**Background**

Small garages and repair shops clean greasy parts by hand. They need a manual parts washer: a lidded tank on a stand, with a pump that circulates water-based degreaser over the work. One person uses it standing, with both hands on the part. Oil floats on the bath, so the washer must close itself in a fire. Yearly volume is 3,000.

**Goals**

- A part 700 x 400 mm, weighing up to 40 kg, lies flat and clear of the liquid while it is washed.
- Small loose parts are kept together and lift out as one.
- The stream can be aimed and then stays put, at 8 L/min or more.
- Grit is kept out of the stream. Whatever catches it comes out for rinsing without tools.
- The lid lifts with at most 50 N, stays open by itself, and withstands 50 N at its free edge in either direction.
- In a fire the lid shuts unaided before the air around it reaches 90 °C.
- There is storage for 40 kg of cans and tools under the tank.

**Constraints**

- Working fill 80 L; brim capacity at least 130 L.
- Footprint at most 1,300 x 620 mm with the lid shut, cord aside. Tank rim 800 to 1,000 mm above the floor.
- It stands with its back against a wall and must open fully there.
- Empty mass at most 50 kg, for two people to carry.
- Supply 230 V, 50 Hz, from an earthed European socket (CEE 7). No electrical joint lies below the working fill, and no opening in the tank's walls.
- The drain takes a G1/2 fitting (ISO 228), and a waste can 250 mm high must stand beneath it.
- Indoor workshop at room temperature, with constant splashing of alkaline degreaser.

The designer's answer:

### What the tank and stand must carry

The bath weighs 80 kg, the parts on both levels 80 kg and the washer about 48 kg. That is 208 kg, or roughly 500 N a leg. The program's load entries differ a little: 48 kg empty, 90 L of bath and 500 N on each shelf.

The harder case is the lid. A 50 N pull at the free edge, 540 mm from the hinge, is 27 N m. Anything that props the lid near the hinge sees that moment on a short lever.

### Where the liquid stands and where the work lies

The tank is 1,060 x 522.6 mm inside, so each litre adds 1.8 mm. An 80 L fill stands 144 mm deep. I put the work shelf's surface 169 mm above the tank floor, which keeps parts dry between rinses. Grit settles below.

The shelf is 810 x 500 mm and stands on two ledges. The right end of the tank is left free for the pump. The rim is 990 mm above the floor, 10 mm inside its limit, so that the lid shuts over work nearly as tall as the brief's rim height allows.

### Main choices

| Question | Chosen | Alternative | Why it loses |
|---|---|---|---|
| Tank | Folded shell, two welded ends | One blank folded into a box | The last walls must be bent between standing 380 mm walls with turned-in rims |
| Sheet | 1.2 mm | 1.5 mm | The 1.2 mm pieces weigh about 36 kg; a quarter more takes the washer over the 50 kg limit |
| Open lid | 75° from shut | 100°, resting past vertical | The edge would stand 94 mm behind the hinge, in the wall, and would not fall shut |
| Lid support | Latched telescopic stay | Gas spring | It keeps pushing the lid up in a fire |
| Number of stays | One, in the middle | One at each end | Two latches and two links must release together |
| Pump | Submerged | Beside the tank | Needs a wall opening below the liquid |

### A lid that holds, yet falls in a fire

The lid weighs about 7.4 kg. Open, its centre of mass is about 71 mm in front of the hinge, and the stay acts on a 48 mm lever. Thrust at rest is 73 N x 71 / 48 = 107 N. The edge pull adds 50 x 540 / 48 = 560 N, about 670 N in all.

A bought fusible link, rated 74 °C and 200 N, cannot take that directly. The latch therefore bears on a catch fixed to a trigger that turns on the lid pin. The thrust acts 5 mm from the pin and the link holds the trigger's horn 23.5 mm from it. The link sees 670 x 5 / 23.5 = 143 N. When it parts, the trigger turns, the latch passes and the stay collapses.

The catch face is undercut by 15°, so load draws the tooth in. To shut the lid, the user eases it up, pulls the latch's finger pad forward and lowers it. A slot end stops the lid 2.6° above its latched place.

### Liquid out, no hole in

The pump sits in a moulded housing on weld studs. The switch box hangs outside on studs of its own. The only opening in the walls is a sealed cable gland, 219 mm above the tank floor.

Liquid enters through a sieve and a foam pad, whose cover slides up once its snap arm is lifted. It leaves by an elbow and a 600 mm gooseneck, which holds its aim by friction between its coils. The switch starts and stops the flow, so there is no valve.

### Stand, shelves and drain

Each leg is an 80 x 80 x 1.5 mm angle. Its top edge bears on a 2 mm doubler under the tank, so the weight does not hang on screws. Brackets inside the legs locate them. The lower shelf ties the legs together 288 mm above the floor, which leaves 290 mm below the drain plug.

Two hat ribs stiffen the work shelf. With 40 kg on the middle of one, 400 N x 500 mm / 4 / 820 mm³ = 61 MPa. DC01 yields at 140 MPa or more.

### Pieces, materials and processes at 3,000 a year

| Pieces | Material | Process | What it asks of the shape |
|---|---|---|---|
| Shell, ends, lid, shelves, basket, ribs, stiffener | Steel DC01, 1.2 mm; wall rib 1.5 mm | Laser, press brake, powder coat | One bend radius, relieved corners |
| Legs, leg brackets, doublers (12,000 each) | DC01, 1.5 and 2 mm | Stamping | Four alike, loose screw holes |
| Ledges, wall and lid brackets, stay channel and strap, elbow seat | DC01, 1.5 and 2 mm | Laser; brake where bent | Flat laps for welds, holes clear of bends |
| Stay bar, latch, trigger, catch | Steel S235, 4 and 5 mm | Laser | Flat outlines |
| Latch spring | Stainless 301 wire, 2 mm | Wire bending | Hooked legs |
| Drain boss | S235 | Turning | Thin weld flange |
| Pump housing, switch box; covers | PP V0; PP | Injection moulding | Even walls, 1° draft |
| Pad, gasket | Foam | Die cutting | Round corners |

Bought: pump, gooseneck, elbow, nipple, piano hinge, fusible link, rocker switch, fuse holder, gland, cord with plug, drain plug, weld studs, pins and screws.

### Order of assembly

1. Weld the studs to the right end. Weld ledges, brackets, rib, boss, doublers, ends and hinge to the shell, then leak-test.
2. Weld the stiffener and its bracket to the lid, and the lid to the hinge. Powder coat.
3. Fit the stay, then the link. The link must never see the oven.
4. Bolt on legs and lower shelf with 24 M6 screws. Fit the drain plug.
5. Fit the pump module, gland and wired switch box.
6. Add cover, filter, gooseneck, shelf and basket. Test earth, insulation and flow.

### Check against the brief

- **Footprint and rim height:** met; 1,140 x 551 mm of the 1,300 x 620 mm allowed, rim at 990 mm, between 800 and 1,000 mm.
- **Opening against a wall:** met; up to its stop the lid stays in front of the rib on the tank's back.
- **Empty mass:** about 47.7 kg as drawn, which leaves 2.3 kg for the powder, the cord, the damper, the longer gooseneck and deeper flanges on the lower shelf; to be weighed with all of them.
- **Fill and capacity:** met; 210 L to the brim, where 130 L is asked, and the sieve is covered from about 65 L.
- **Part size and 40 kg on the work shelf:** size met, 810 x 500 mm; 61 MPa in a rib with the load over it. A heavy part standing on the sheet between the ribs is to be tested.
- **Small parts:** met by a lift-out basket, 140 x 240 x 80 mm, for parts that cannot pass its 6 mm drain holes. Missed for smaller ones, such as thin pins; the holes must be made too small for them.
- **40 kg below:** strength met only with the load spread; 400 N x 980 mm / 8 / 620 mm³ = 79 MPa in the two long flanges. Heaped at mid-length the load doubles that to about 160 MPa, and more along one edge, which is over DC01's 140 MPa. The flanges must be deeper than 30 mm; how deep has to be worked out. The panel's sag is to be tested.
- **Lid lift and staying open:** met by calculation; 73 N x 275 mm / 540 mm = 37 N, about 40 N with the stay, of the 50 N allowed, and the latch holds the lid at 75°.
- **50 N at the lid's edge:** the link carries 143 of its 200 N. Pushed back, the lid spares the link and pulls the slot's end onto the guide pin with (27 - 4.4) N m / 47 mm = 480 N, 20 MPa on the channel's two 2 mm cheeks. The spot welds at the lid are to be tested both ways.
- **Closing in a fire:** the link parts at 74 °C. Its lag behind the air is to be tested, and so is the fall, because the lid must push the gooseneck down. Walls of 270 mm would leave 51 mm under the stay and 88 mm under the lid's stiffener; the 380 mm walls leave 51 + 110 = 161 mm and 198 mm, less at least 13 mm where the gooseneck lies across the work. Missed when the work is taller than that; it then holds the lid open. The buyer has to name the tallest work. The rim has only 10 mm left to its limit, so for taller work a deeper lid and its stay have to be worked out; the model has no such lid.
- **Flow:** to be tested; estimate 8 to 10 L/min with the gooseneck as drawn, less through a longer one of the same bore.
- **Aim:** missed at the far end of a 700 mm part, which the gooseneck does not reach; elsewhere to be tested. The gooseneck is rated to hold 1 N m. That will not do for the longer one: from its foot to the far end of a 700 mm part is about 900 mm, and at the present weight of 4.7 N a metre, filled, it bears on its foot with 4.7 x 0.9² / 2 = 1.9 N m.
- **Grit:** tool-free removal met; filtering to be tested.
- **Electrics:** joints and wall opening above the fill, met. Supply and earthed plug met; safety tests remain.
- **Drain:** met; G1/2, with 290 mm beneath the plug for the 250 mm can.
- **Alkaline degreaser:** to be tested, above all at the spot-welded laps inside the tank, which the powder cannot reach.

Trade-offs I accept, except where I name a change:

- The shut stay leaves only 161 mm above the work shelf at the tank's middle, and 154 mm at its wall brackets. Taller work, up to 198 mm, stands to either side, but a 700 mm part cannot, so the lid shuts over such a part only if it is flatter than that.
- About 75 N at the lid's edge brings the link to its rating, so the lid must not be forced. It also falls undamped. A damper that brakes only the way down must be fitted to the lid. Its force and fixings have to be worked out; that the lid still shuts in a fire with it has to be tested.
- The gooseneck does not reach the shelf's left end. The basket is parked there and moved to be washed. For a 700 mm part the basket must come out, and the part has to be turned end for end. That means lifting up to 40 kg clear of the rim, so a longer gooseneck must reach the whole part where it lies. Its bore and holding moment have to be worked out afresh, for the flow and for the lid that must push it down.
- There is no level switch. The user must keep the pump covered.
- The tank floor has no ribs and will bow under the bath; how far is to be measured.
- The feet do not adjust, so the washer needs a level floor.

I have not yet drawn the damper, the longer gooseneck, the lower shelf's deeper flanges or the basket's smaller holes into the model that follows. All four hold up its release.

design.py (build123d, millimetres) builds the pieces and their assembly, and ends with product, the parts list, where each made piece names the folder of its shop programs. Its other words: bodies: what moves as one, the first standing still; joins: how the copies of a body hold; joints: a tree, each at 0 in the pose drawn; after: joints that move first; holds_by: the pair that keeps a setting, or hand, or load; stops: copies that meet at the end of a range; loops: pins that close a linkage; springs: their two ends; cables: drawn only; order: each copy with the way it comes from, and how far; show: about six seconds of the product at work; along: threaded on before the wire is fixed; flexes: a piece that bends as the hinge; in_place: wound, tied or threaded where it sits; carries: the load of its use; yearly: how many are made in a year; spec: the ratings, loads, sizes and flows of such a product; turn: leaves its place by turning; lead: screwed in along its way; harnesses: wires and cables with their ends, holds and runs, cut to length; fills: oil, gas, sand, potting or vacuum in a vessel, not drawn. Part 1 of 2:

FILE: design.py
"""Manual parts washer, 210 L, on a stand, with its lid latched open."""
from math import asin, atan2, degrees, radians, sqrt, tan

from build123d import *


# Sheet; every fold has an inside radius of one thickness
SHEET, STRIP, PLATE, BAR_T = 1.2, 1.5, 2, 4
SEAM = 0.2  # flanges stop this short of each other at a corner

# Tank
TANK_L, TANK_W, TANK_H, RIM = 1100, 525, 380, 20
END_D, LIP = 20, 10
END_PLAY = 0.15  # a side, for an end to enter the shell; its seam weld fills it
FLOOR_Z = 610
TOP, WALL_X, WALL_Y = FLOOR_Z + TANK_H, TANK_L / 2 - END_D, TANK_W / 2 - SHEET
END_Z = FLOOR_Z + TANK_H / 2 - END_PLAY  # the ends stand on the floor
RIB_L, RIB_W, RIB_H = 370, 26, 12  # behind the stay's wall bracket
DRAIN_AT = (450, -60)
G12, G12_PITCH, G14, G14_PITCH = 20.96, 1.814, 13.16, 1.337  # ISO 228 G1/2 and G1/4
BOSS_D, BOSS_H, BOSS_FLANGE, BOSS_FLANGE_T = 30, 20, 40, 2.5
SEAL_D, SEAL_H = 22.2, 3  # O-ring seat in the drain boss

# Stand
STAND_L, STAND_W, LEG_W, LEG_H, FOOT = 980, 470, 80, FLOOR_Z - PLATE, 20
DOUBLER, DOUBLER_AT = (145, 124, 10), (462, 196)  # spreads a leg's load into the tank's corner
BOLT_HOLE, TOP_BOLTS, TOP_BOLT_DOWN, BRACKET_H = 7, (20, 60), 20, 36
SHELF_Z, SHELF_H = 288, 30
SHELF_BOLT_Z = SHELF_Z - SHELF_H / 2

# Work shelf and basket
RACK_L, RACK_W, RACK_H, RACK_Z, LEDGE = 810, 500, 30, 780, 30
RACK_PLAY, STOP_W, STOP_H = 2, 24, 15  # the ledges' end stops
RACK_X = RACK_L / 2 - WALL_X + RACK_PLAY + 2 * PLATE
RACK_RIBS, RACK_RIB_H = 300, 20
HAND_SLOT, HAND_SLOTS = (100, 30), 500
DRAIN_HOLE, RACK_PITCH, BASKET_PITCH = 6, 50, 25
BASKET_L, BASKET_W, BASKET_H, BASKET_AT = 140, 240, 80, (-454, -72)

# Lid and hinge
LID_L, LID_W, LID_H, LID_BACK, OPEN = 1130, 530, 25, 10, 75
PUNCH_ROOM = 32
HINGE_WIRE, HINGE_BORE, KNUCKLE, KNUCKLES, KNUCKLE_PLAY, CURL = 4, 4.4, 25, 41, 0.5, 300
TANK_LEAF, LID_LEAF, CURL_R = 20, 30, HINGE_BORE / 2 + SHEET
HINGE = Vector(0, TANK_W / 2 + 1, TOP + CURL_R)
HAT_L, HAT_W, HAT_H, HAT_BRIM, HAT_AT = 810, 50, 15, 15, 260
LABEL_L, LABEL_W, LABEL_AT = 160, 90, 446

# Stay: its pieces have x along the pins, y along the stay and z toward the lid
PIN_D, PIN_HOLE, EYE, HUB = 6, 6.4, 7, 9
WALL_PIN = Vector(0, 220, TOP - 30)
LID_PIN_H, EAR = 10, 10  # a flat head, so that the lid shuts over work 160 high
BAR_W, BAR_L, GUIDE_AT = 20, 166, 103
CHANNEL_W, CHANNEL_FOOT, CHANNEL_HEAD, EAR_ROOT = 21, -192, 8, -60  # y from the lid pin; the mandrel takes 200
WEB_Z = -BAR_W / 2 - 0.3  # inside of the channel's web
SLOT_L, OVERTRAVEL = 70, 2
STRAP_L, STRAP_AT = 20, -130
CLEVIS_W, CLEVIS_L = 25, 36
LATCH_T, LATCH_X, TOOTH_H, TONGUE_W, TONGUE = 5, 5, 4, 5.5, 30
TOOTH, UNDERCUT = Vector(-7.5, -5), 15  # where the tooth's tip bears, y and z from the lid pin
HORN_L, HORN_SLOT = 26.5, 5
SPRING_WIRE, SPRING_R, SPRING_TURNS, SPRING_PITCH, SPRING_LEG, SPRING_BEND = 2, 5, 1.5, 2.1, 35, 4
SPRING_X, SPRING_TIPS, SPRING_HOLE, SPRING_WIND = -3.4, (7, 1.8), 4, 20  # it is wound up by 20 degrees as it sits
SPRING_SEAT = SPRING_R - (SPRING_HOLE - SPRING_WIRE) / 2
LINK_EYES, LINK_EYE, LINK_W, LINK_T, LINK_LAP = (-39, -3), 6, 16, 0.8, 18
LINK_SCREW_D = 4
LINK_SCREW = Pos(0, LINK_EYES[0] - (LINK_EYE - LINK_SCREW_D) / 2, WEB_Z - PLATE) * Rot(180, 0, 0)
FORK_GAP, FORK_H, FORK_WING = 5, 52, 35
PIN_LENGTHS = {"Wall pin": 16, "Guide pin": 28, "Lid pin": 30}
STUD_FLANGE, EARTH_RINGS = 1, (1, 5.5)  # each earth ring lies under a nut of its own

# Pump module; sizes of mouldings are those at the rim
WALL, DRAFT, MODULE_Y = 2.4, 1, 165
HOUSING_L, HOUSING_W, HOUSING_H, HOUSING_R, HOUSING_Z = 146, 220, 75, 18, 755
BOX_L, BOX_W, BOX_H, BOX_R, BOX_Z = 100, 60, 42, 8, 822
EDGE_R = 4
PILOT, POST_D, SCREW_HOLE = 3.4, 8.4, 4.5  # for 4.2 tapping screws
COVER_POSTS, COVER_POST_H = 160, 12
FLANGE_L, FLANGE_W, FLANGE_T, EAR_W = 136, 70, 3, 13
# Housing and box hang on weld studs, each on its own side, so that only the pump lead's gland pierces the tank's end
BOX_STUDS = [(-61, -14), (61, 20)]  # from the box's middle
HOUSING_STUDS = [(side * 52, y) for y in (45, 90) for side in (-1, 1)]  # from the housing's middle
STUD_HOLE, STUD_RECESS, STUD_BOSS, GLAND_ROOM = 5, 7, 12, 30
GASKET_OUT, GASKET_IN, GASKET_T, GASKET_GAP = (108, 68, 12), (96, 56, 6), 3, 2
GLAND_HOLE, GLAND_SEAL = 12.2, 1  # the ring is squeezed to this
GLAND_AT, EARTH_AT = (188, 830), (180, 804)  # y and z
BUSH_UP, FUSE_DOWN, FUSE_HOLE, FUSE_FLATS = 4, 13, 12.2, 11.2
WEEP_D, WEEP = 3, Pos(0, -BOX_W / 2, 6) * Rot(90, 0, 0)  # drains the switch box
ROCKER_CUT, BUSH_HOLE, BUSH_FLATS = (30.2, 22.2), 12, 10.8
FILTER_L, FILTER_W, FILTER_R, FILTER_DOWN, FILTER_BRIM, PAD_T = 92, 76, 8, 58, 5, 10
PAD_POCKET = 8  # the squeezed pad presses the filter cover against its hooks
CLIP_L, CLIP_W, CLIP_GRIP, BARB_AT, BARB = 35, 16, 8, 68, (8, 4, 1.2)
SIEVE_HOLE, SIEVE_PITCH, SIEVE = 6, 11, (7, 6)
HOOK_L, HOOK_REACH, HOOK_PITCH, HOOK_PLAY = 14, 4, 44, 0.4
HOOK_X = FILTER_L / 2 + FILTER_BRIM + HOOK_PLAY
OUTLET_IN, OUTLET_Z, OUTLET_HOLE, BORE = 34, 695, 13.5, 8
HEX, HEX_T, SPIGOT_L, PORT_L, RELIEF_D, RELIEF_L = 19, 6, 11, 12.5, 11.2, 2.5
ELBOW_D, ELBOW_ARM, RING_T = 18, 21, 1.5
CLOCKING = 2  # more than a pitch, so that the elbow can be turned upright on its taped thread
ELBOW_OUT = HEX_T + CLOCKING + ELBOW_ARM
SEAT_W, SEAT_Z, SEAT_SCREWS, SEAT_SCREW_Z = 44, 13, 28, 28
PUMP_L, PUMP_W, PUMP_DOWN, PUMP_UP, PUMP_LEAD = 62, 100, 18, 62, (-12, 72)
SPOUT_D, SLEEVE, NOZZLE_L = 12, 24, 35
SPOUT_RISE, SPOUT_R, SPOUT_END_R, SPOUT_DIP, SPOUT_RUN = 137, 170, 230, 35, 33

# Places
LID = Pos(HINGE) * Rot(180 - OPEN, 0, 0) * Pos(0, 0, -CURL_R)  # the lid's inner face, y forward from the hinge
CROWN = LID * Pos(0, HAT_AT, HAT_H)
LID_PIN = (CROWN * Pos(0, 0, LID_PIN_H)).position
SPAN = LID_PIN - WALL_PIN
STAY_L = sqrt(SPAN.length**2 - EAR**2)
BAR = Pos(WALL_PIN) * Rot(degrees(atan2(SPAN.Z, SPAN.Y) + asin(EAR / SPAN.length)), 0, 0) * Rot(0, 180, 0)
GUIDE, CHANNEL = BAR * Pos(0, GUIDE_AT), BAR * Pos(0, STAY_L)
HEAD = CHANNEL * Pos(0, 0, EAR)


def on_end(x, y, z):
    """A place square to the tank's right end: x to the back, y up, z outward."""
    return Plane((x, y, z), x_dir=(0, 1, 0), z_dir=(1, 0, 0)).location


def on_side(length, height, side):
    """A place on a tub's drafted wall at +x or -x: x along the rim, z outward."""
    return Rot(0, 0, 90 * side) * Pos(0, -length / 2) * Rot(90 - DRAFT, 0, 0) * Pos(0, height)


END = on_end(WALL_X, 0, END_Z)
HOUSING_X = WALL_X - HOUSING_H
HOUSING = on_end(HOUSING_X, MODULE_Y, HOUSING_Z)
COVER = HOUSING * Rot(0, 180, 0)
FILTER = COVER * Pos(0, -FILTER_DOWN, WALL)
BOX = on_end(WALL_X + SHEET + GASKET_GAP, MODULE_Y, BOX_Z)
ROCKER = BOX * on_side(BOX_L, BOX_H / 2, -1) * Rot(0, 0, 180)
BUSH, FUSE = [BOX * on_side(BOX_L, BOX_H / 2, 1) * Pos(up, 0) for up in (BUSH_UP, -FUSE_DOWN)]
OUTLET = Pos(HOUSING_X, MODULE_Y - HOUSING_L / 2, OUTLET_Z) * Rot(0, 0, DRAFT) * Pos(OUTLET_IN, 0)
SPOUT = OUTLET * Pos(0, -ELBOW_OUT, ELBOW_ARM + RING_T)
EARTH = on_end(WALL_X + SHEET, *EARTH_AT)
DRAIN = Pos(*DRAIN_AT, FLOOR_Z) * Rot(180, 0, 0)
PLUG = Plane((596, 232, 372), x_dir=(-0.3, -0.3, 1), z_dir=(1, 1, 0.6)).location
TIE = Pos(588, 225, 578) * Rot(0, 14, 0)
UP, DOWN = (Align.CENTER, Align.CENTER, Align.MIN), (Align.CENTER, Align.CENTER, Align.MAX)


# Sheet metal features
def folded(t, length, *points):
    """A strip along x, bent about a middle line through points (y, z)."""
    with BuildPart() as strip:
        with BuildSketch(Plane.YZ):
            with BuildLine():
                FilletPolyline(*points, radius=1.5 * t)
            trace(line_width=t)
        extrude(amount=length / 2, both=True)
    return strip.part


def tab(t, length, reach):
    """A mitred tab on z = 0, turned toward +y from a wall that stands on y = 0."""
    with BuildPart() as part:
        add(folded(t, length, (t / 2, 3 * t), (t / 2, t / 2), (reach, t / 2)))
        chamfer(part.edges().filter_by(Axis.Z).group_by(Axis.Y)[-1], reach - 3 * t)
    return part.part


def pan(length, width, height, sides=(0, 90, 180, 270), lips=()):
    """A panel with flanges folded up. Sides are angles from the one at -y; those in lips are turned in again."""
    t = SHEET
    with BuildPart() as part:
        Box(length - 4 * t, width - 4 * t, t, align=UP)
        for side in sides:
            along, across = (width, length) if side % 180 else (length, width)
            with Locations(Rot(0, 0, side) * Pos(0, -across / 2)):
                add(folded(t, along - 4 * t, (t / 2, 3 * t), (t / 2, t / 2), (3 * t, t / 2)))
                with Locations((0, t / 2, 2 * t)):
                    Box(along - 2 * (t + SEAM), t, height - (4 if side in lips else 2) * t, align=UP)
                if side in lips:
                    with Locations(Pos(0, 0, height) * Rot(0, 180, 0)):
                        add(tab(t, along - 2 * (3 * t + SEAM), LIP))
    return part.part


def hat(t, length, width, height):
    """A hat section along x with its brims on z = 0."""
    brim, y, low, high = width / 2 + HAT_BRIM, (width - t) / 2, t / 2, height - t / 2
    return folded(t, length, (-brim, low), (-y, low), (-y, high), (y, high), (y, low), (brim, low))


def on_flanges(bolts):
    """Places (from the corner, height) on both outer faces of an angle, z outward."""
    return [p for s, z in bolts for p in (Pos(s, 0, z) * Rot(90, 0, 0), Pos(0, s, z) * Rot(0, -90, 0))]


def angle_post(t, width, height, bolts):
    """An upright angle with its corner on the z axis and two tabs turned in at z = 0."""
    with BuildPart() as post:
        with Locations(Pos(0, 0, height / 2 + t) * Rot(0, 90, 0)):
            add(folded(t, height - 2 * t, (width, t / 2), (t / 2, t / 2), (t / 2, width)))
        length = width - 3 * t - SEAM
        with Locations(Pos(width - length / 2, 0), Pos(0, width - length / 2) * Rot(0, 0, -90)):
            add(tab(t, length, FOOT))
        with Locations(*on_flanges(bolts)):
            Hole(BOLT_HOLE / 2, t)
    return post.part


def cheek(corners, eye, r):
    """An outline through corners (y, z), rounded about a pin hole at eye."""
    with BuildSketch() as sketch:
        ends = [Vector(corners[i]) - Vector(eye) for i in (-1, 0)]
        touch = [Vector(eye) + v.normalized().rotate(Axis.Z, way * (90 - degrees(asin(r / v.length)))) * r for v, way in zip(ends, (1, -1))]
        with BuildLine():
            outline = Polyline(touch[1], *corners, touch[0])
            TangentArc(*touch, tangent=outline % 1)
        make_face()
        with Locations(eye):
            Circle(PIN_HOLE / 2, mode=Mode.SUBTRACT)
    return Plane.YZ * sketch.sketch


def clevis(t, width, floor, corners, eye):
    """A U with its back on z = floor and two like cheeks."""
    with BuildPart() as part:
        x, top = (width - t) / 2, eye[1] + 2 * EYE
        add(folded(t, 2 * STAY_L, (-x, top), (-x, floor + t / 2), (x, floor + t / 2), (x, top)), rotation=(0, 0, 90))
        extrude(cheek(corners, eye, EYE), width, both=True, mode=Mode.INTERSECT)
    return part.part


# Tank and stand
def make_tank_shell():
    y, rim, low, high = (TANK_W - SHEET) / 2, TANK_W / 2 - RIM, SHEET / 2, TANK_H - SHEET / 2
    with BuildPart() as shell:
        add(folded(SHEET, TANK_L, (-rim, high), (-y, high), (-y, low), (y, low), (y, high), (rim, high)))
        with Locations(DRAIN_AT):
            Hole(SEAL_D / 2)
    return shell.part


def make_left_end():
    return pan(2 * (WALL_Y - END_PLAY), TANK_H - 2 * (SHEET + END_PLAY), END_D, lips=[180])


def make_right_end():
    with BuildPart() as end:
        add(make_left_end())
        with Locations((GLAND_AT[0], GLAND_AT[1] - END_Z)):
            Hole(GLAND_HOLE / 2)
    return end.part


def make_wall_rib():
    return hat(STRIP, RIB_L, RIB_W, RIB_H)


def make_floor_doubler():
    with BuildPart() as doubler:
        with BuildSketch():
            RectangleRounded(*DOUBLER)
        extrude(amount=PLATE)
    return doubler.part


def make_ledge():
    with BuildPart() as ledge:
        add(folded(PLATE, RACK_L, (-LEDGE, -PLATE / 2), (-PLATE / 2, -PLATE / 2), (-PLATE / 2, -LEDGE)))
        end = (RACK_L + PLATE) / 2 + RACK_PLAY
        with Locations(Pos(0, STOP_W / 2 - LEDGE) * Rot(0, 0, 90)):  # both ends turn up as stops for the shelf
            add(folded(PLATE, STOP_W, (-end, STOP_H), (-end, -PLATE / 2), (end, -PLATE / 2), (end, STOP_H)))
    return ledge.part


def make_drain_boss():
    with BuildPart() as boss:
        Cylinder(BOSS_FLANGE / 2, BOSS_FLANGE_T, align=UP)  # thin, to weld to the floor
        Cylinder(BOSS_D / 2, BOSS_H, align=UP)
        with Locations((0, 0, BOSS_H)):
            CounterBoreHole(G12 / 2, SEAL_D / 2, SEAL_H)  # G1/2 port
        chamfer(boss.edges().group_by(Axis.Z)[-1], 0.5)  # the inner one leads the O-ring in
    return boss.part


LEG_TOP_BOLTS = [(s, LEG_H - TOP_BOLT_DOWN) for s in TOP_BOLTS]
LEG_SHELF_BOLTS = [(LEG_W / 2, SHELF_BOLT_Z)]
QUARTERS = [(-1, -1), (1, -1), (1, 1), (-1, 1)]
CORNERS = [Pos(x * STAND_L / 2, y * STAND_W / 2) * Rot(0, 0, 90 * k) for k, (x, y) in enumerate(QUARTERS)]


def make_leg():
    return angle_post(STRIP, LEG_W, LEG_H, LEG_TOP_BOLTS + LEG_SHELF_BOLTS)


def make_leg_bracket():
    return angle_post(PLATE, LEG_W - 2 * PLATE, BRACKET_H, [(s - STRIP, TOP_BOLT_DOWN) for s in TOP_BOLTS])


def make_lower_shelf():
    with BuildPart() as shelf:
        add(pan(STAND_L - 2 * STRIP, STAND_W - 2 * STRIP, SHELF_H))
        with Locations(*[corner * p for corner in CORNERS for p in on_flanges([(LEG_W / 2, SHELF_H / 2)])]):
            Hole(BOLT_HOLE / 2, STRIP + SHEET)
    return shelf.part


def drained_pan(length, width, height, pitch):
    with BuildPart() as part:
        add(pan(length, width, height))
        with GridLocations(pitch, pitch, round(length / pitch) - 1, round(width / pitch) - 1):
            Hole(DRAIN_HOLE / 2)
    return part.part


def make_work_shelf():
    with BuildPart() as shelf:
        add(drained_pan(RACK_L, RACK_W, RACK_H, RACK_PITCH))
        with BuildSketch():  # hand slots at the front edge, which is lifted first
            with Locations((0, RACK_W / 2 - RACK_PITCH)), GridLocations(HAND_SLOTS, 0, 2, 1):
                SlotCenterToCenter(*HAND_SLOT)
        extrude(amount=SHEET, mode=Mode.SUBTRACT)
    return shelf.part


def make_shelf_rib():
    return hat(SHEET, RACK_W - 5 * SHEET, HAT_W, RACK_RIB_H)


def make_basket():
    return drained_pan(BASKET_L, BASKET_W, BASKET_H, BASKET_PITCH)


# Lid and hinge
def make_lid():
    with BuildPart() as lid:
        add(pan(LID_L, LID_W, LID_H, sides=(90, 180, 270), lips=[180]))
        for side in (-1, 1):  # the side lips end short of the front corners, to clear the brake's punch
            with Locations(Pos(side * LID_L / 2, -PUNCH_ROOM / 2, LID_H) * Rot(0, 180, -90 * side)):
                Box(LID_W + PUNCH_ROOM, 4 * SHEET, 2 * SHEET, align=UP, mode=Mode.SUBTRACT)
                add(tab(SHEET, LID_W - PUNCH_ROOM - 4 * SHEET, LIP))
    return lid.part


def make_stiffener():
    return hat(SHEET, HAT_L, HAT_W, HAT_H)


def hinge_leaf(width, notches, depth):
    with BuildPart() as leaf:
        with BuildSketch(Plane.YZ):
            with BuildLine():
                Line((width, SHEET / 2), (0, SHEET / 2))
                JernArc((0, SHEET / 2), (-1, 0), CURL_R - SHEET / 2, -CURL)
            trace(line_width=SHEET)
        extrude(amount=KNUCKLES * KNUCKLE / 2, both=True)
        with GridLocations(2 * KNUCKLE, 0, notches, 1):
            Box(KNUCKLE + KNUCKLE_PLAY, 2 * depth, 6 * CURL_R, mode=Mode.SUBTRACT)
    return leaf.part


def make_tank_hinge_leaf():
    return hinge_leaf(TANK_LEAF, KNUCKLES // 2, CURL_R + 1)


def make_lid_hinge_leaf():
    return hinge_leaf(LID_LEAF, KNUCKLES // 2 + 1, LID_BACK)


def make_hinge_pin():
    with BuildPart() as wire:
        Cylinder(HINGE_WIRE / 2, KNUCKLES * KNUCKLE, rotation=(0, 90, 0))
    return wire.part


# Stay
def make_wall_bracket():
    """An angle lug on the back wall; two of them are the fork for the wall pin."""
    x, back, z = (FORK_GAP + PLATE) / 2, WALL_Y - WALL_PIN.Y, FORK_H / 2
    with BuildPart() as lug:
        add(folded(PLATE, FORK_H, (-2 * HUB, x), (back - PLATE / 2, x), (back - PLATE / 2, FORK_WING)), rotation=(0, 90, 0))
        extrude(cheek([(back - LIP, -z), (back, -z), (back, z), (back - LIP, z)], (0, 0), HUB), FORK_WING, both=True, mode=Mode.INTERSECT)
    return lug.part


def make_lid_bracket():
    y = CLEVIS_L / 2
    return clevis(STRIP, CLEVIS_W, 0, [(-y, LID_PIN_H), (-y, 0), (y, 0), (y, LID_PIN_H)], (0, LID_PIN_H))


def make_stay_channel(tapped=True):
    back, edge = WEB_Z - PLATE, -WEB_Z
    with BuildPart() as channel:
        add(clevis(PLATE, CHANNEL_W, back, [(EAR_ROOT, edge), (CHANNEL_FOOT, edge), (CHANNEL_FOOT, back), (CHANNEL_HEAD, back), (CHANNEL_HEAD, 0)], (0, EAR)))
        with BuildSketch(Plane.YZ):
            with Locations((GUIDE_AT - STAY_L - OVERTRAVEL + SLOT_L / 2, 0)):
                SlotCenterToCenter(SLOT_L, PIN_HOLE)
        extrude(amount=CHANNEL_W, both=True, mode=Mode.SUBTRACT)
        with BuildSketch(Plane.XY.offset(back)):  # open slot for the trigger's horn
            SlotCenterPoint((0, CHANNEL_HEAD), (0, LINK_EYES[1] - BAR_T / 2), HORN_SLOT)
        extrude(amount=PLATE, mode=Mode.SUBTRACT)
        if tapped:
            with Locations(LINK_SCREW):
                Hole(LINK_SCREW_D / 2)
    return channel.part


def make_stay_strap():  # closes the channel over the bar, so that the stay cannot fold
    with BuildPart() as strap:
        Box(CHANNEL_W - PLATE, STRAP_L, PLATE, align=UP)
    return strap.part


def make_stay_bar():
    with BuildPart() as bar:
        with BuildSketch(Plane.YZ):
            with Locations((BAR_L / 2, 0)):
                SlotCenterToCenter(BAR_L, BAR_W)
            with Locations((0, 0), (GUIDE_AT, 0), (GUIDE_AT + SPRING_LEG - 0.5, SPRING_SEAT)):  # the third lets the spring through to the latch
                Circle(PIN_HOLE / 2, mode=Mode.SUBTRACT)
            with Locations((GUIDE_AT + SPRING_LEG, -SPRING_SEAT)):
                Circle(SPRING_HOLE / 2, mode=Mode.SUBTRACT)
        extrude(amount=BAR_T / 2, both=True)
    return bar.part


def make_latch():
    """A strut on the guide pin. Its tooth springs in under the catch, and comes out only when the lid is eased up and the tongue is pulled forward."""
    head = STAY_L - GUIDE_AT
    tip, end = Vector(head, EAR) + TOOTH, head + TONGUE
    edge = tip.Y - TOOTH_H
    back = edge - TONGUE_W
    with BuildPart() as latch:
        with BuildSketch(Plane.YZ):
            Polygon((0, -HUB), (tip.X, back), (end, back), (end, edge), (tip.X - TOOTH_H / 2, edge), tip,
                    (tip.X - SLOT_L, edge + TOOTH_H / 2), (SPRING_LEG + HUB, HUB), (0, HUB), align=None)
            with Locations((end, back)):  # finger pad
                Circle(TONGUE_W)
            Circle(HUB)
            Circle(PIN_HOLE / 2, mode=Mode.SUBTRACT)
            with Locations((SPRING_LEG, SPRING_SEAT)):
                Circle(SPRING_HOLE / 2, mode=Mode.SUBTRACT)
        extrude(amount=LATCH_T / 2, both=True)
    return latch.part


def make_catch():
    """The trigger's short arm, with an undercut face for the tooth. Once the link has melted it turns, and the tooth slides off."""
    face = Vector(tan(radians(UNDERCUT)), 1) * TOOTH_H
    nose = TOOTH - face
    with BuildPart() as catch:
        extrude(cheek([TOOTH + face / 2, nose, nose + (TOOTH_H, 0)], (0, 0), EYE), LATCH_T)
    return catch.part


def make_trigger():
    """A lever on the lid pin. Its horn stands in the link's upper eye and passes on a fifth of the stay's thrust."""
    horn = LINK_EYES[1] + sqrt(LINK_EYE**2 - BAR_T**2) / 2
    neck = WEB_Z - EAR
    with BuildPart() as trigger:
        extrude(cheek([(horn - BAR_T - 1, neck), (horn - BAR_T / 2, -HORN_L), (horn, -HORN_L), (horn, neck)], (0, 0), EYE), BAR_T / 2, both=True)
    return trigger.part


def make_latch_spring():
    """A torsion spring on the guide pin, with one leg hooked in the latch and the other in the bar."""
    width = SPRING_TURNS * SPRING_PITCH
    with BuildPart() as spring:
        with BuildLine() as wire:
            for x, z, tip in zip((SPRING_X, SPRING_X - width), (SPRING_R, -SPRING_R), SPRING_TIPS):
                FilletPolyline((tip, SPRING_LEG, z), (x, SPRING_LEG, z), (x, 0, z), radius=SPRING_BEND)
            add(Plane((SPRING_X, 0, 0), (0, 0, 1), (-1, 0, 0)) * Edge.make_helix(SPRING_PITCH, width, SPRING_R, lefthand=True))
        with BuildSketch(Plane(wire.wire() ^ 0)):
            Circle(SPRING_WIRE / 2)
        sweep(path=wire.wire())
    return spring.part


# Pump module
def tub(length, width, height, r, inset=0):
    """The drafted outside of a moulding with its rim on z = 0, or its inside if inset is the wall."""
    with BuildPart() as part:
        with BuildSketch():
            RectangleRounded(length - 2 * inset, width - 2 * inset, r - inset)
        extrude(amount=height - inset, taper=DRAFT)
        fillet(part.edges().group_by(Axis.Z)[-1], EDGE_R - inset)
    return part.part


HOUSING_SIZE = (HOUSING_L, HOUSING_W, HOUSING_H, HOUSING_R)
BOX_SIZE = (BOX_L, BOX_W, BOX_H, BOX_R)
FILTER_SIZE = (FILTER_L, FILTER_W, PAD_POCKET + WALL, FILTER_R)


def eared_rim():
    with BuildSketch() as rim:
        RectangleRounded(HOUSING_L, HOUSING_W, HOUSING_R)
        SlotCenterToCenter(COVER_POSTS, EAR_W)
    return rim.sketch


def make_pump_housing():
    with BuildPart() as housing:
        add(tub(*HOUSING_SIZE))
        with BuildSketch():  # ears for the cover screws
            SlotCenterToCenter(COVER_POSTS, EAR_W)
        extrude(amount=WALL, taper=DRAFT)
        add(tub(*HOUSING_SIZE, WALL), mode=Mode.SUBTRACT)
        with GridLocations(COVER_POSTS, 0, 2, 1):
            Cone(POST_D / 2 + COVER_POST_H * tan(radians(DRAFT)), POST_D / 2, COVER_POST_H, align=UP)
            Hole(PILOT / 2)
        with Locations((0, 0, HOUSING_H)), Locations(*HOUSING_STUDS):
            CounterBoreHole(STUD_HOLE / 2, STUD_RECESS / 2, WALL / 2)
        with Locations((GLAND_AT[0] - MODULE_Y, GLAND_AT[1] - HOUSING_Z)):
            Hole(GLAND_ROOM / 2)
        with Locations(Pos(-HOUSING_L / 2, OUTLET_Z - HOUSING_Z, OUTLET_IN) * Rot(0, -90, 0)):
            Hole(OUTLET_HOLE / 2, 2 * WALL)
            with Locations((0, SEAT_SCREW_Z)), GridLocations(SEAT_SCREWS, 0, 2, 1):
                Hole(SCREW_HOLE / 2, 2 * WALL)
    return housing.part


HOOKS = [Pos(0, y - FILTER_DOWN) * Rot(0, 0, turn) * Pos(HOOK_X, 0) for y in (-HOOK_PITCH / 2, HOOK_PITCH / 2) for turn in (0, 180)]
HOOK_Z = 2 * WALL + HOOK_PLAY


def hook_window():
    """The opening under a hook, through which the mould forms its underside."""
    with BuildPart() as window:
        with BuildSketch():
            Rectangle(HOOK_REACH + 1, HOOK_L + 2, align=(Align.MAX, Align.CENTER))
        extrude(amount=HOOK_Z, taper=DRAFT)
    return window.part


def make_housing_cover():
    with BuildPart() as cover:
        extrude(eared_rim(), WALL)
        with BuildSketch():  # lip inside the housing
            for inset, mode in ((WALL + 0.3, Mode.ADD), (WALL + 1.7, Mode.SUBTRACT)):
                RectangleRounded(HOUSING_L - 2 * inset, HOUSING_W - 2 * inset, HOUSING_R - inset, mode=mode)
        extrude(amount=-WALL)
        with BuildSketch(Plane.XY.offset(WALL)):  # four hooks and a stop for the filter cover
            with Locations(*HOOKS), Locations(((WALL - HOOK_REACH) / 2, 0)):
                Rectangle(HOOK_REACH + WALL, HOOK_L)
        extrude(amount=HOOK_Z, taper=DRAFT)
        with Locations((0, -FILTER_DOWN - FILTER_W / 2 - FILTER_BRIM, WALL)):
            Box(FILTER_L / 2, 0.75 * WALL, WALL, align=(Align.CENTER, Align.MAX, Align.MIN))
        with Locations(*HOOKS):
            add(hook_window(), mode=Mode.SUBTRACT)
        with Locations((0, BARB_AT - FILTER_DOWN)):  # for the filter cover's barb
            Box(BARB[0] + 3 * HOOK_PLAY, BARB[1] + 2 * HOOK_PLAY, WALL, align=UP, mode=Mode.SUBTRACT)
        with Locations((0, -FILTER_DOWN)), GridLocations(SIEVE_PITCH, SIEVE_PITCH, *SIEVE):
            Hole(SIEVE_HOLE / 2)
        with GridLocations(COVER_POSTS, 0, 2, 1):
            Hole(SCREW_HOLE / 2)
    return cover.part


def make_filter_cover():
    top, (width, length, height) = FILTER_W / 2 + FILTER_BRIM + CLIP_L, BARB
    with BuildPart() as cover:
        with BuildSketch():
            RectangleRounded(FILTER_L + 2 * FILTER_BRIM, FILTER_W + 2 * FILTER_BRIM, FILTER_R)
            Rectangle(CLIP_W, top, align=(Align.CENTER, Align.MIN))  # snap arm
        extrude(amount=WALL)
        with BuildSketch(Plane((0, top - WALL, WALL))):  # grip, to lift the arm by
            Rectangle(CLIP_W - WALL, 0.75 * WALL)
        extrude(amount=CLIP_GRIP, taper=DRAFT)
        with BuildSketch(Plane.YZ):  # barb: a ramp below, square above
            Polygon((BARB_AT - length / 2, 0), (BARB_AT + length / 2, -height), (BARB_AT + length / 2, 0), align=None)
        extrude(amount=width / 2, both=True)
        add(tub(*FILTER_SIZE))
        add(tub(*FILTER_SIZE, WALL), mode=Mode.SUBTRACT)
        with GridLocations(SIEVE_PITCH, SIEVE_PITCH, *SIEVE):
            Hole(SIEVE_HOLE / 2)
    return cover.part


PAD_L, PAD_W, PAD_R = FILTER_L - 2 * WALL, FILTER_W - 2 * WALL, FILTER_R - WALL


def make_filter_pad():
    with BuildPart() as pad:
        with BuildSketch():
            RectangleRounded(PAD_L, PAD_W, PAD_R)
        extrude(amount=PAD_T)
    return pad.part


def make_box_gasket():  # self-adhesive
    with BuildPart() as gasket:
        with BuildSketch():
            RectangleRounded(*GASKET_OUT)
            RectangleRounded(*GASKET_IN, mode=Mode.SUBTRACT)
        extrude(amount=GASKET_T)
    return gasket.part


def make_elbow_seat():  # keeps the elbow upright when the spout is bent
    with BuildPart() as seat:
        add(folded(STRIP, SEAT_W, (-STRIP / 2, SEAT_SCREW_Z + 8), (-STRIP / 2, SEAT_Z), (-ELBOW_OUT - ELBOW_D, SEAT_Z)))
        fillet(seat.edges().filter_by(Axis.Z).group_by(Axis.Y)[0], ELBOW_D)
        with BuildSketch():
            with Locations((0, -ELBOW_OUT)):
                SlotCenterToCenter(CLOCKING, ELBOW_D + 0.6, rotation=90)
        extrude(amount=2 * SEAT_Z, mode=Mode.SUBTRACT)
        with Locations(Pos(0, 0, SEAT_SCREW_Z) * Rot(90, 0, 0)), GridLocations(SEAT_SCREWS, 0, 2, 1):
            Hole(SCREW_HOLE / 2)
    return seat.part


def flatted(d, flats):
    """A panel hole with two flats against turning."""
    with BuildSketch() as hole:
        Circle(d / 2)
        Rectangle(2 * d, flats, mode=Mode.INTERSECT)
    return hole.sketch


def make_switch_box(drained=True):
    with BuildPart() as box:
        add(tub(*BOX_SIZE))
        with BuildSketch():
            RectangleRounded(FLANGE_L, FLANGE_W, BOX_R)
        extrude(amount=FLANGE_T, taper=DRAFT)
        fillet(box.faces().filter_by(Plane.XY).sort_by(Axis.Z)[1].inner_wires()[0].edges(), WALL / 2)
        add(tub(*BOX_SIZE, WALL), mode=Mode.SUBTRACT)
        with BuildSketch():  # ribs and bosses bear on the tank's end and limit the gasket's squeeze
            with Locations(*[(x, 0) for x, _ in BOX_STUDS]):
                Rectangle(0.6 * WALL, FLANGE_W - BOX_R)
            with Locations(*BOX_STUDS):
                Circle(STUD_BOSS / 2)
        extrude(amount=-GASKET_GAP)
        with Locations(*[Pos(*p, -GASKET_GAP) * Rot(180, 0, 0) for p in BOX_STUDS]):
            CounterBoreHole(STUD_HOLE / 2, STUD_RECESS / 2, WALL / 2)
        if drained:
            with Locations(WEEP):
                Hole(WEEP_D / 2, 2 * WALL)
        with BuildSketch(Plane((0, 0, BOX_H / 2), (0, 1, 0), (-1, 0, 0))):
            Rectangle(*ROCKER_CUT)
        with BuildSketch(Plane((0, BUSH_UP, BOX_H / 2), (0, 1, 0), (1, 0, 0))):
            add(flatted(BUSH_HOLE, BUSH_FLATS))
            with Locations((-BUSH_UP - FUSE_DOWN, 0)):
                add(flatted(FUSE_HOLE, FUSE_FLATS))
        extrude(amount=BOX_L, mode=Mode.SUBTRACT)
    return box.part


# Bought units
def make_pump():  # its outlet face lies on y = 0
    with BuildPart() as pump:
        with Locations((0, PUMP_W / 2, -PUMP_DOWN)):
            Box(PUMP_L, PUMP_W, PUMP_DOWN + PUMP_UP, align=UP)
        fillet(pump.edges(), 6)
        with Locations((*PUMP_LEAD, PUMP_UP)):
            Cone(6, 4.5, 8, align=UP)
        with Locations((0, PUMP_W / 2, -PUMP_DOWN)):
            Cylinder(24, 10, align=DOWN)  # intake strainer
            with Locations((0, 0, -8)):
                Cylinder(19, PUMP_DOWN + 16, align=UP, mode=Mode.SUBTRACT)
                with GridLocations(5, 0, 5, 1):
                    Box(3, 28, 6, mode=Mode.SUBTRACT)
        with Locations(Rot(90, 0, 0)):
            CounterBoreHole(BORE / 2, G14 / 2, PORT_L, PUMP_W / 2)  # G1/4 port
            with Locations((0, SEAT_SCREW_Z)), GridLocations(SEAT_SCREWS, 0, 2, 1):
                Hole(2, 14)
    return pump.part


def make_spigot():  # G1/4 at both ends, sealed with PTFE tape
    with BuildPart() as spigot:
        with BuildSketch():
            RegularPolygon(HEX / 2, 6, major_radius=False)
        extrude(amount=HEX_T)
        with Locations(Pos(0, 0, HEX_T), Rot(180, 0, 0)):
            Cylinder(RELIEF_D / 2, RELIEF_L, align=UP)
            with Locations((0, 0, RELIEF_L)):
                Cylinder(G14 / 2, SPIGOT_L - RELIEF_L, align=UP)
        ends = spigot.edges().sort_by(Axis.Z)
        chamfer([ends[0], ends[-1]], 1)
        Hole(BORE / 2)
    return spigot.part


def make_elbow():
    with BuildPart() as elbow:
        Sphere(ELBOW_D / 2 + 1, rotation=(0, 90, 45))
        with Locations(Pos(0, 0, ELBOW_ARM), Pos(0, ELBOW_ARM) * Rot(-90, 0, 0)):
            Cylinder(ELBOW_D / 2, ELBOW_ARM, align=DOWN)
            CounterBoreHole(BORE / 2, G14 / 2, PORT_L, ELBOW_ARM + BORE / 2)  # G1/4 ports
    return elbow.part


with BuildLine(Plane.XZ) as spout_line:
    Line((0, SLEEVE), (0, SPOUT_RISE))
    JernArc((0, SPOUT_RISE), (0, 1), SPOUT_R, 90)
    dip = JernArc((-SPOUT_R, SPOUT_RISE + SPOUT_R), (-1, 0), SPOUT_END_R, SPOUT_DIP)
    run = Line(dip @ 1, dip @ 1 + (dip % 1) * SPOUT_RUN)
NOZZLE = Plane(run @ 1, z_dir=run % 1).location


def make_spout_fitting():
    with BuildPart() as fitting:
        with BuildSketch():
            RegularPolygon(HEX / 2, 6, major_radius=False)
        extrude(amount=HEX_T)
        Cylinder(SPOUT_D / 2 + 1.5, SLEEVE, align=UP)
        Cylinder(G14 / 2, SPIGOT_L, align=DOWN)  # G1/4
        Hole(BORE / 2)
    return fitting.part


def make_spout():
    with BuildPart() as spout:
        with BuildSketch(Plane.XY.offset(SLEEVE)):
            Circle(SPOUT_D / 2)
            Circle(BORE / 2, mode=Mode.SUBTRACT)
        sweep(path=spout_line.line)
        with BuildSketch(Plane(NOZZLE * Rot(90, 0, 0))):
            Polygon((BORE / 2, 0), (6.5, 0), (6.5, NOZZLE_L / 2), (4.8, NOZZLE_L), (3.9, NOZZLE_L), align=None)
        revolve(axis=Axis(run @ 1, run % 1))
    return spout.part


def make_fusible_link():
    with BuildPart() as link:  # two lapped halves, soldered
        middle = sum(LINK_EYES) / 2
        for k, (eye, way) in enumerate(zip(LINK_EYES, (1, -1))):
            with BuildSketch(Plane.XY.offset(-k * LINK_T)):
                with Locations((0, (eye + middle + way * (LINK_LAP - LINK_W) / 2) / 2)):
                    RectangleRounded(LINK_W, abs(eye - middle) + (LINK_LAP + LINK_W) / 2, 5)
                with Locations((0, eye)):
                    Circle(LINK_EYE / 2, mode=Mode.SUBTRACT)
            extrude(amount=-LINK_T)
    return link.part


def make_switch():
    length, width = ROCKER_CUT
    with BuildPart() as switch:
        Box(32, 25, 2.2, align=UP)
        fillet(switch.edges().filter_by(Axis.Z), 1)
        Box(length - 0.3, width - 0.3, 17, align=DOWN)
        with BuildSketch(Plane.XZ):  # snap wedges
            Polygon((length / 2 - 0.2, -11), (length / 2 + 0.6, -3), (length / 2 - 0.2, -WALL + 0.2), align=None)
            mirror(about=Plane.YZ)
        extrude(amount=5, both=True)
        with Locations((0, 0, -5.7)):
            Box(length - 2.3, width - 1.7, 10, align=UP, mode=Mode.SUBTRACT)
        with Locations((0, 0, 1.1)):
            Cylinder(0.65, width - 0.8, rotation=(90, 0, 0), mode=Mode.SUBTRACT)
        with Locations((5, 0, -17)), GridLocations(10, 11, 2, 2):
            Box(0.8, 6.3, 9, align=DOWN)  # 6.3 push-on tabs
    return switch.part


def make_rocker():
    r = ROCKER_CUT[0] / 2 - 1.3
    with BuildPart() as rocker:
        with BuildSketch(Plane.XZ):
            Circle(r)
            Polygon((0, 1.4), (-r, 3.3), (-r, -2), (r, -2), (r, 3.3), align=None, mode=Mode.INTERSECT)
        extrude(amount=ROCKER_CUT[1] / 2 - 1, both=True)
        Cylinder(0.6, ROCKER_CUT[1] - 0.9, rotation=(90, 0, 0))
    return rocker.part


def make_cord_bush():
    with BuildPart() as bush:
        with BuildSketch(Plane.XZ):
            Polygon((3.4, -9.6), (5.1, -9.6), (6.5, -2.5), (5.9, -2.5), (5.9, 0), (3.4, 0), align=None)
        revolve(axis=Axis.Z)
        Box(20, BUSH_FLATS - 0.2, 20, mode=Mode.INTERSECT)
        Cylinder(7.5, 6.4, align=UP)
        Hole(3.4)
    return bush.part


def make_fuse_holder():  # for a 5 x 20 fuse
    with BuildPart() as holder:
        with BuildSketch(Plane.XZ):
            Polygon((0, -22), (5, -22), (5, -9), (6, -9), (6, 0), (7.5, 0), (7.5, 3), (6, 3), (6, 10), (0, 10), align=None)
        revolve(axis=Axis.Z)
        with GridLocations(0, FUSE_FLATS - 0.2 + 2, 1, 2):  # flats
            Box(12, 2, 9, align=DOWN, mode=Mode.SUBTRACT)
        with Locations((0, 0, -22), (0, 4.9, -19)):
            Box(3.5, 0.6, 6, align=DOWN)  # solder lugs
    return holder.part


def make_plug():  # CEE 7/7, angled; its face lies on z = 0 and the cord leaves along x
    with BuildPart() as plug:
        with Locations((0, 0, 17.5)):
            Cylinder(19.75, 19, align=UP)
        fillet(plug.edges().sort_by(Axis.Z)[-1], 6)
        with BuildSketch():
            Circle(18.4)
            with GridLocations(40.4, 0, 2, 1):
                Rectangle(10, 9, mode=Mode.SUBTRACT)
            with GridLocations(0, 36.8, 1, 2):
                Rectangle(5.4, 5, mode=Mode.SUBTRACT)
        extrude(amount=17.5)
        with Locations((10, 0)):
            Cylinder(2.6, 16, align=UP, mode=Mode.SUBTRACT)
        with Locations(Pos(0, 0, 27) * Rot(0, 90, 0)):
            Cone(9, 5, 50, align=UP)
    return plug.part


def make_plug_contacts():
    with BuildPart() as contacts:
        with GridLocations(0, 19, 1, 2):
            Cylinder(2.4, 19, align=DOWN)
        fillet(contacts.edges().group_by(Axis.Z)[0], 1.7)
        with Locations((0, 0, 1)), GridLocations(31.2, 0, 2, 1):
            Box(0.8, 5, 16.5, align=UP)
    return contacts.part


def make_label():
    with BuildPart() as label:
        with BuildSketch():
            RectangleRounded(LABEL_L, LABEL_W, 6)
        extrude(amount=0.2)
    return label.part


# Standard parts
def make_screw(d, length, head, height):
    with BuildPart() as screw:
        Cylinder(head / 2, height, align=UP)
        fillet(screw.edges().sort_by(Axis.Z)[-1], 0.6 * height)
        Cylinder(d / 2, length, align=DOWN)
        with BuildSketch(Plane.XZ, Plane.YZ):  # cross recess
            Polygon((-0.55 * d, height), (0, 0.2 * height), (0.55 * d, height), align=None)
        extrude(amount=0.1 * d, both=True, mode=Mode.SUBTRACT)
    return screw.part


def make_nut(d, flats, height):
    with BuildPart() as nut:
        Cylinder(0.58 * flats, height, align=UP)
        chamfer(nut.edges().filter_by(GeomType.CIRCLE), 0.06 * flats)
        with BuildSketch():
            RegularPolygon(flats / 2, 6, major_radius=False)
            Circle(d / 2, mode=Mode.SUBTRACT)
        extrude(amount=height, mode=Mode.INTERSECT)
    return nut.part


def make_lock_nut():  # ISO 10511 M4
    with BuildPart() as nut:
        add(make_nut(4, 7, 3.2))
        Cylinder(3.2, 5, align=UP)
        Hole(2)
    return nut.part


def make_washer(bore, outside, t, split=0):
    with BuildPart() as washer:
        Cylinder(outside / 2, t, align=UP)
        Hole(bore / 2)
        if split:
            with Locations((outside / 2, 0, t / 2)):
                Box(outside / 2, split, 4 * t, rotation=(30, 0, 0), mode=Mode.SUBTRACT)
    return washer.part


def make_clevis_pin(length):  # ISO 2341 B
    with BuildPart() as pin:
        Cylinder(PIN_D / 2, length, align=DOWN)
        Cylinder(5, 2, align=UP)
        ends = pin.edges().sort_by(Axis.Z)
        chamfer([ends[0], ends[-1]], 1)
        with Locations((0, 0, 3.2 - length)):
            Cylinder(0.8, 2 * PIN_D, rotation=(90, 0, 0), mode=Mode.SUBTRACT)
    return pin.part


def make_split_pin():  # ISO 1234, opened; it lies along y through a pin on the z axis
    with BuildPart() as pin:
        Cylinder(0.7, 7.6, rotation=(90, 0, 0))
        with BuildSketch():
            with Locations((0, 4.7)):
                Circle(1.4)
                Circle(0.7, mode=Mode.SUBTRACT)
            Polygon((0, -3.2), (-4.5, -5.8), (-4.2, -6.4), (0, -4), (4.2, -6.4), (4.5, -5.8), align=None)
        extrude(amount=0.6, both=True)
    return pin.part


def make_weld_stud(length):  # ISO 13918 PT, M4
    with BuildPart() as stud:
        Cylinder(2.75, STUD_FLANGE, align=UP)
        Cylinder(2, length, align=UP)
    return stud.part


def make_drain_plug():  # DIN 910 G1/2
    with BuildPart() as plug:
        with BuildSketch(Plane.XZ):
            Polygon((0, -14), (9.2, -14), (G12 / 2, -12.7), (G12 / 2, -SEAL_H), (9, -SEAL_H), (9, 0), (13, 0), (13, 4), (0, 4), align=None)
        revolve(axis=Axis.Z)
        with BuildSketch():
            RegularPolygon(9.5, 6, major_radius=False)
        extrude(amount=12)
    return plug.part


def make_o_ring(bore, cord):
    with BuildPart() as ring:
        Torus((bore + cord) / 2, cord / 2)
    return ring.part


def make_gland():
    with BuildPart() as gland:
        with BuildSketch(Plane.XZ):
            Polygon((3, -8), (6, -8), (6, 5.5), (8.4, 5.5), (8.4, 16), (6, 22), (3, 22), align=None)
        revolve(axis=Axis.Z)
        add(make_nut(10, 15, 3.5))
    return gland.part

if __name__ == "__main__":
    leg, bracket, doubler, ledge = make_leg(), make_leg_bracket(), make_floor_doubler(), make_ledge()
    screw, nut, spring_washer = make_screw(6, 12, 12, 4.6), make_nut(6, 10, 5.2), make_washer(6.1, 11.8, 1.6, 0.4)
    tapper, seat_screw = make_screw(4.2, 13, 8, 3.1), make_screw(4, 16, 8, 3.1)
    washer, large_washer, lock_nut = make_washer(6.4, 12, 1.6), make_washer(4.3, 12, 1), make_lock_nut()
    lug, rib, split_pin, stud = make_wall_bracket(), make_shelf_rib(), make_split_pin(), make_weld_stud(12)
    bolts = [(corner * p, STRIP + t) for holes, t in ((LEG_TOP_BOLTS, PLATE), (LEG_SHELF_BOLTS, SHEET)) for corner in CORNERS for p in on_flanges(holes)]
    fork = FORK_GAP + 2 * PLATE
    wall_pin, guide_pin, lid_pin = [p * Rot(0, turn, 0) * Pos(0, 0, grip / 2) for p, turn, grip in ((BAR, -90, fork), (GUIDE, 90, CHANNEL_W), (HEAD, -90, CLEVIS_W))]
    studs = [(on_end(WALL_X, MODULE_Y + y, HOUSING_Z + z) * Rot(180, 0, 0), WALL) for y, z in HOUSING_STUDS]
    studs += [(BOX * Pos(*p, -GASKET_GAP), GASKET_GAP + FLANGE_T) for p in BOX_STUDS]
    seat_bolts = [OUTLET * Pos(side * SEAT_SCREWS / 2, -STRIP, SEAT_SCREW_Z) * Rot(90, 0, 0) for side in (-1, 1)]
    flip = Rot(180, 0, 0)
    assembly = Compound(children=[
        Pos(0, 0, FLOOR_Z) * make_tank_shell(),  # Tank shell-1
        Rot(0, 0, 180) * END * make_left_end(),  # Left end-1
        END * make_right_end(),  # Right end-1
        *[Pos(RACK_X, 0, RACK_Z - RACK_H) * Rot(0, 0, turn) * Pos(0, WALL_Y) * ledge for turn in (0, 180)],  # Ledge
        Pos(0, TANK_W / 2, END_Z) * Rot(-90, 0, 90) * make_wall_rib(),  # Wall rib-1
        DRAIN * make_drain_boss(),  # Drain boss-1
        DRAIN * Pos(0, 0, BOSS_H - SEAL_H / 2) * make_o_ring(18, 2.5),  # Drain O-ring-1
        DRAIN * Pos(0, 0, BOSS_H) * make_drain_plug(),  # Drain plug-1
        *[Pos(x * DOUBLER_AT[0], y * DOUBLER_AT[1], LEG_H) * doubler for x, y in QUARTERS],  # Floor doubler
        *[corner * Pos(STRIP, STRIP, LEG_H) * Rot(180, 0, -90) * bracket for corner in CORNERS],  # Leg bracket
        *[corner * leg for corner in CORNERS],  # Leg
        Pos(0, 0, SHELF_Z) * flip * make_lower_shelf(),  # Lower shelf-1
        *[p * screw for p, grip in bolts],  # Stand screw
        *[p * flip * Pos(0, 0, grip) * spring_washer for p, grip in bolts],  # Stand washer
        *[p * flip * Pos(0, 0, grip + 1.6) * nut for p, grip in bolts],  # Stand nut
        Pos(RACK_X, 0, RACK_Z) * flip * make_work_shelf(),  # Work shelf-1
        *[Pos(RACK_X + side * RACK_RIBS / 2, 0, RACK_Z - SHEET) * Rot(180, 0, 90) * rib for side in (-1, 1)],  # Shelf rib
        Pos(*BASKET_AT, RACK_Z) * make_basket(),  # Basket-1
        Pos(0, HINGE.Y, TOP) * Rot(0, 0, 180) * make_tank_hinge_leaf(),  # Tank hinge leaf-1
        Pos(HINGE) * make_hinge_pin(),  # Hinge pin-1
        LID * make_lid_hinge_leaf(),  # Lid hinge leaf-1
        LID * Pos(0, LID_BACK + LID_W / 2, -SHEET) * make_lid(),  # Lid-1
        LID * Pos(0, HAT_AT) * make_stiffener(),  # Stiffener-1
        LID * Pos(0, LABEL_AT) * make_label(),  # Warning label-1
        CROWN * make_lid_bracket(),  # Lid bracket-1
        *[Pos(WALL_PIN) * Rot(0, turn, 0) * lug for turn in (0, 180)],  # Wall bracket
        BAR * make_stay_bar(),  # Stay bar-1
        GUIDE * Pos(LATCH_X, 0) * make_latch(),  # Latch-1
        GUIDE * make_latch_spring(),  # Latch spring-1
        CHANNEL * make_stay_channel(),  # Stay channel-1
        CHANNEL * Pos(0, STRAP_AT, -WEB_Z) * make_stay_strap(),  # Stay strap-1
        HEAD * make_trigger(),  # Trigger-1
        HEAD * Pos(BAR_T / 2, 0) * make_catch(),  # Catch-1
        CHANNEL * Pos(0, 0, WEB_Z - PLATE) * make_fusible_link(),  # Fusible link-1
        CHANNEL * LINK_SCREW * Pos(0, 0, LINK_T) * make_washer(4.3, 9, 0.8),  # Link washer-1
        CHANNEL * LINK_SCREW * Pos(0, 0, LINK_T + 0.8) * make_screw(LINK_SCREW_D, 5, 8, 3.1),  # Link screw-1
        wall_pin * make_clevis_pin(PIN_LENGTHS["Wall pin"]),  # Wall pin-1
        guide_pin * make_clevis_pin(PIN_LENGTHS["Guide pin"]),  # Guide pin-1
        lid_pin * make_clevis_pin(PIN_LENGTHS["Lid pin"]),  # Lid pin-1
        *[p * Pos(0, 0, -z - 1.6) * washer for p, z in ((wall_pin, fork), (guide_pin, CHANNEL_W + 1.3))],  # Pin washer
        *[p * Pos(0, 0, 3.2 - length) * split_pin for p, length in zip((wall_pin, guide_pin, lid_pin), PIN_LENGTHS.values())],  # Split pin
        HOUSING * make_pump_housing(),  # Pump housing-1
        OUTLET * Pos(0, WALL) * make_pump(),  # Pump-1
        OUTLET * Rot(90, 0, 0) * make_spigot(),  # Spigot-1
        SPOUT * flip * make_washer(13.2, 18, RING_T),  # Sealing ring-1
        OUTLET * Pos(0, -ELBOW_OUT) * make_elbow(),  # Elbow-1
        OUTLET * make_elbow_seat(),  # Elbow seat-1
        *[p * make_washer(4.1, 7.6, 0.9, 0.3) for p in seat_bolts],  # Seat washer
        *[p * Pos(0, 0, 0.9) * seat_screw for p in seat_bolts],  # Seat screw
        SPOUT * make_spout_fitting(),  # Spout fitting-1
        SPOUT * make_spout(),  # Spout-1
        COVER * make_housing_cover(),  # Housing cover-1
        *[COVER * Pos(side * COVER_POSTS / 2, 0, WALL) * tapper for side in (-1, 1)],  # Cover screw
        FILTER * make_filter_pad(),  # Filter pad-1
        FILTER * make_filter_cover(),  # Filter cover-1
        on_end(WALL_X - GLAND_SEAL, *GLAND_AT) * flip * make_gland(),  # Gland-1
        on_end(WALL_X, *GLAND_AT) * flip * make_washer(12, 16, 1.2),  # Gland seal-1
        on_end(WALL_X + SHEET, *GLAND_AT) * make_nut(12, 17, 4),  # Gland nut-1
        EARTH * stud,  # Earth stud-1
        *[EARTH * Pos(0, 0, z + 0.8) * make_washer(4.3, 8, 0.5) for z in EARTH_RINGS],  # Earth washer
        *[EARTH * Pos(0, 0, z + 1.3) * make_nut(4, 7, 3.2) for z in EARTH_RINGS],  # Earth nut
        on_end(WALL_X + SHEET, MODULE_Y, BOX_Z) * make_box_gasket(),  # Box gasket-1
        BOX * make_switch_box(),  # Switch box-1
        *[p * stud for p, grip in studs],  # Module stud
        *[p * Pos(0, 0, grip) * large_washer for p, grip in studs],  # Module washer
        *[p * Pos(0, 0, grip + 1) * lock_nut for p, grip in studs],  # Module nut
        FUSE * make_fuse_holder(),  # Fuse holder-1
        FUSE * flip * Pos(0, 0, WALL) * make_nut(12, 15, 3),  # Fuse holder nut-1
        ROCKER * make_switch(),  # Switch-1
        ROCKER * Pos(0, 0, 1.1) * Rot(0, -8, 0) * make_rocker(),  # Rocker-1
        BUSH * make_cord_bush(),  # Cord bush-1
        TIE * Pos(0, 0, -2) * make_washer(18.4, 20, 4),  # Cord tie-1
        PLUG * make_plug(),  # Mains plug-1
        PLUG * make_plug_contacts(),  # Plug contacts-1
    ])


def at(place, x=0, y=0, z=0):
    return list((place * Pos(x, y, z)).position)


def way(place, x=0, y=0, z=0):
    return list((place * Pos(x, y, z)).position - place.position)


def copies(name, *numbers):
    return [f"{name}-{n}" for n in numbers]


def put(names, source, travel):
    return {"put": [names] if isinstance(names, str) else names, "from": source, "travel": travel}


def from_above(names, aside):
    return {"put": names, "path": [[aside, 0, 0], [0, -200, 0], [0, 0, 800]]}


def made(material, finish, *names):
    return {name: {"folder": name.lower().replace(" ", "_"), "material": material, "finish": finish} for name in names}


def bought(name, material, finish, grams, **more):
    return {"bought": name, "material": material, "finish": finish, "grams": grams, **more}


def thread(male, d, pitch, start, end):
    return {"male": male, "d": d, "pitch": pitch, "from": start, "to": end}


BLUE, BLUE_PLASTIC, ZINC = "#0505cd paint", "#0808cd plastic", "zinc steel"
X, Y, Z, LEFT, FRONT, BELOW = [1, 0, 0], [0, 1, 0], [0, 0, 1], [-1, 0, 0], [0, -1, 0], [0, 0, -1]
SHUT, RAISED, UNLATCHED = -OPEN - 0.74, 2.6, 1.68  # the lid on the rim, the guide pin at its slot's end, the tongue on the web
STOWED = 75  # the spout, bent down under the lid
EMPTY_KG, LITRES, AMPS = 48, 90, 0.4
SWITCH = "splash-proof 2-pole rocker switch with neon lamp, 16 A, 230 V, for a 30.2 x 22.2 cut-out"
GOOSENECK = "lined gooseneck spout 12 mm x 600 with nozzle, G1/4, holds 1 N m"
PIANO_HINGE = "weld-on piano hinge 50 x 1.2, 1025 long, undrilled steel leaves 20 and 30, stainless pin 4"
CORD = "European mains plug CEE 7/7, angled, 10 A, 1.6 m cord 3 x 0.75 mm2"
INSIDE, OUTSIDE = (1, 2, 3, 4), (5, 6)  # the housing's and the box's studs
BOLT_WAYS = [way(corner * p, z=1) for holes in (LEG_TOP_BOLTS, LEG_SHELF_BOLTS) for corner in CORNERS for p in on_flanges(holes)]


def fuse_lug(y, z):
    return {"on": "Fuse holder-1", "by": "solder", "at": at(FUSE, 0, y, z), "out": way(FUSE, z=-1)}
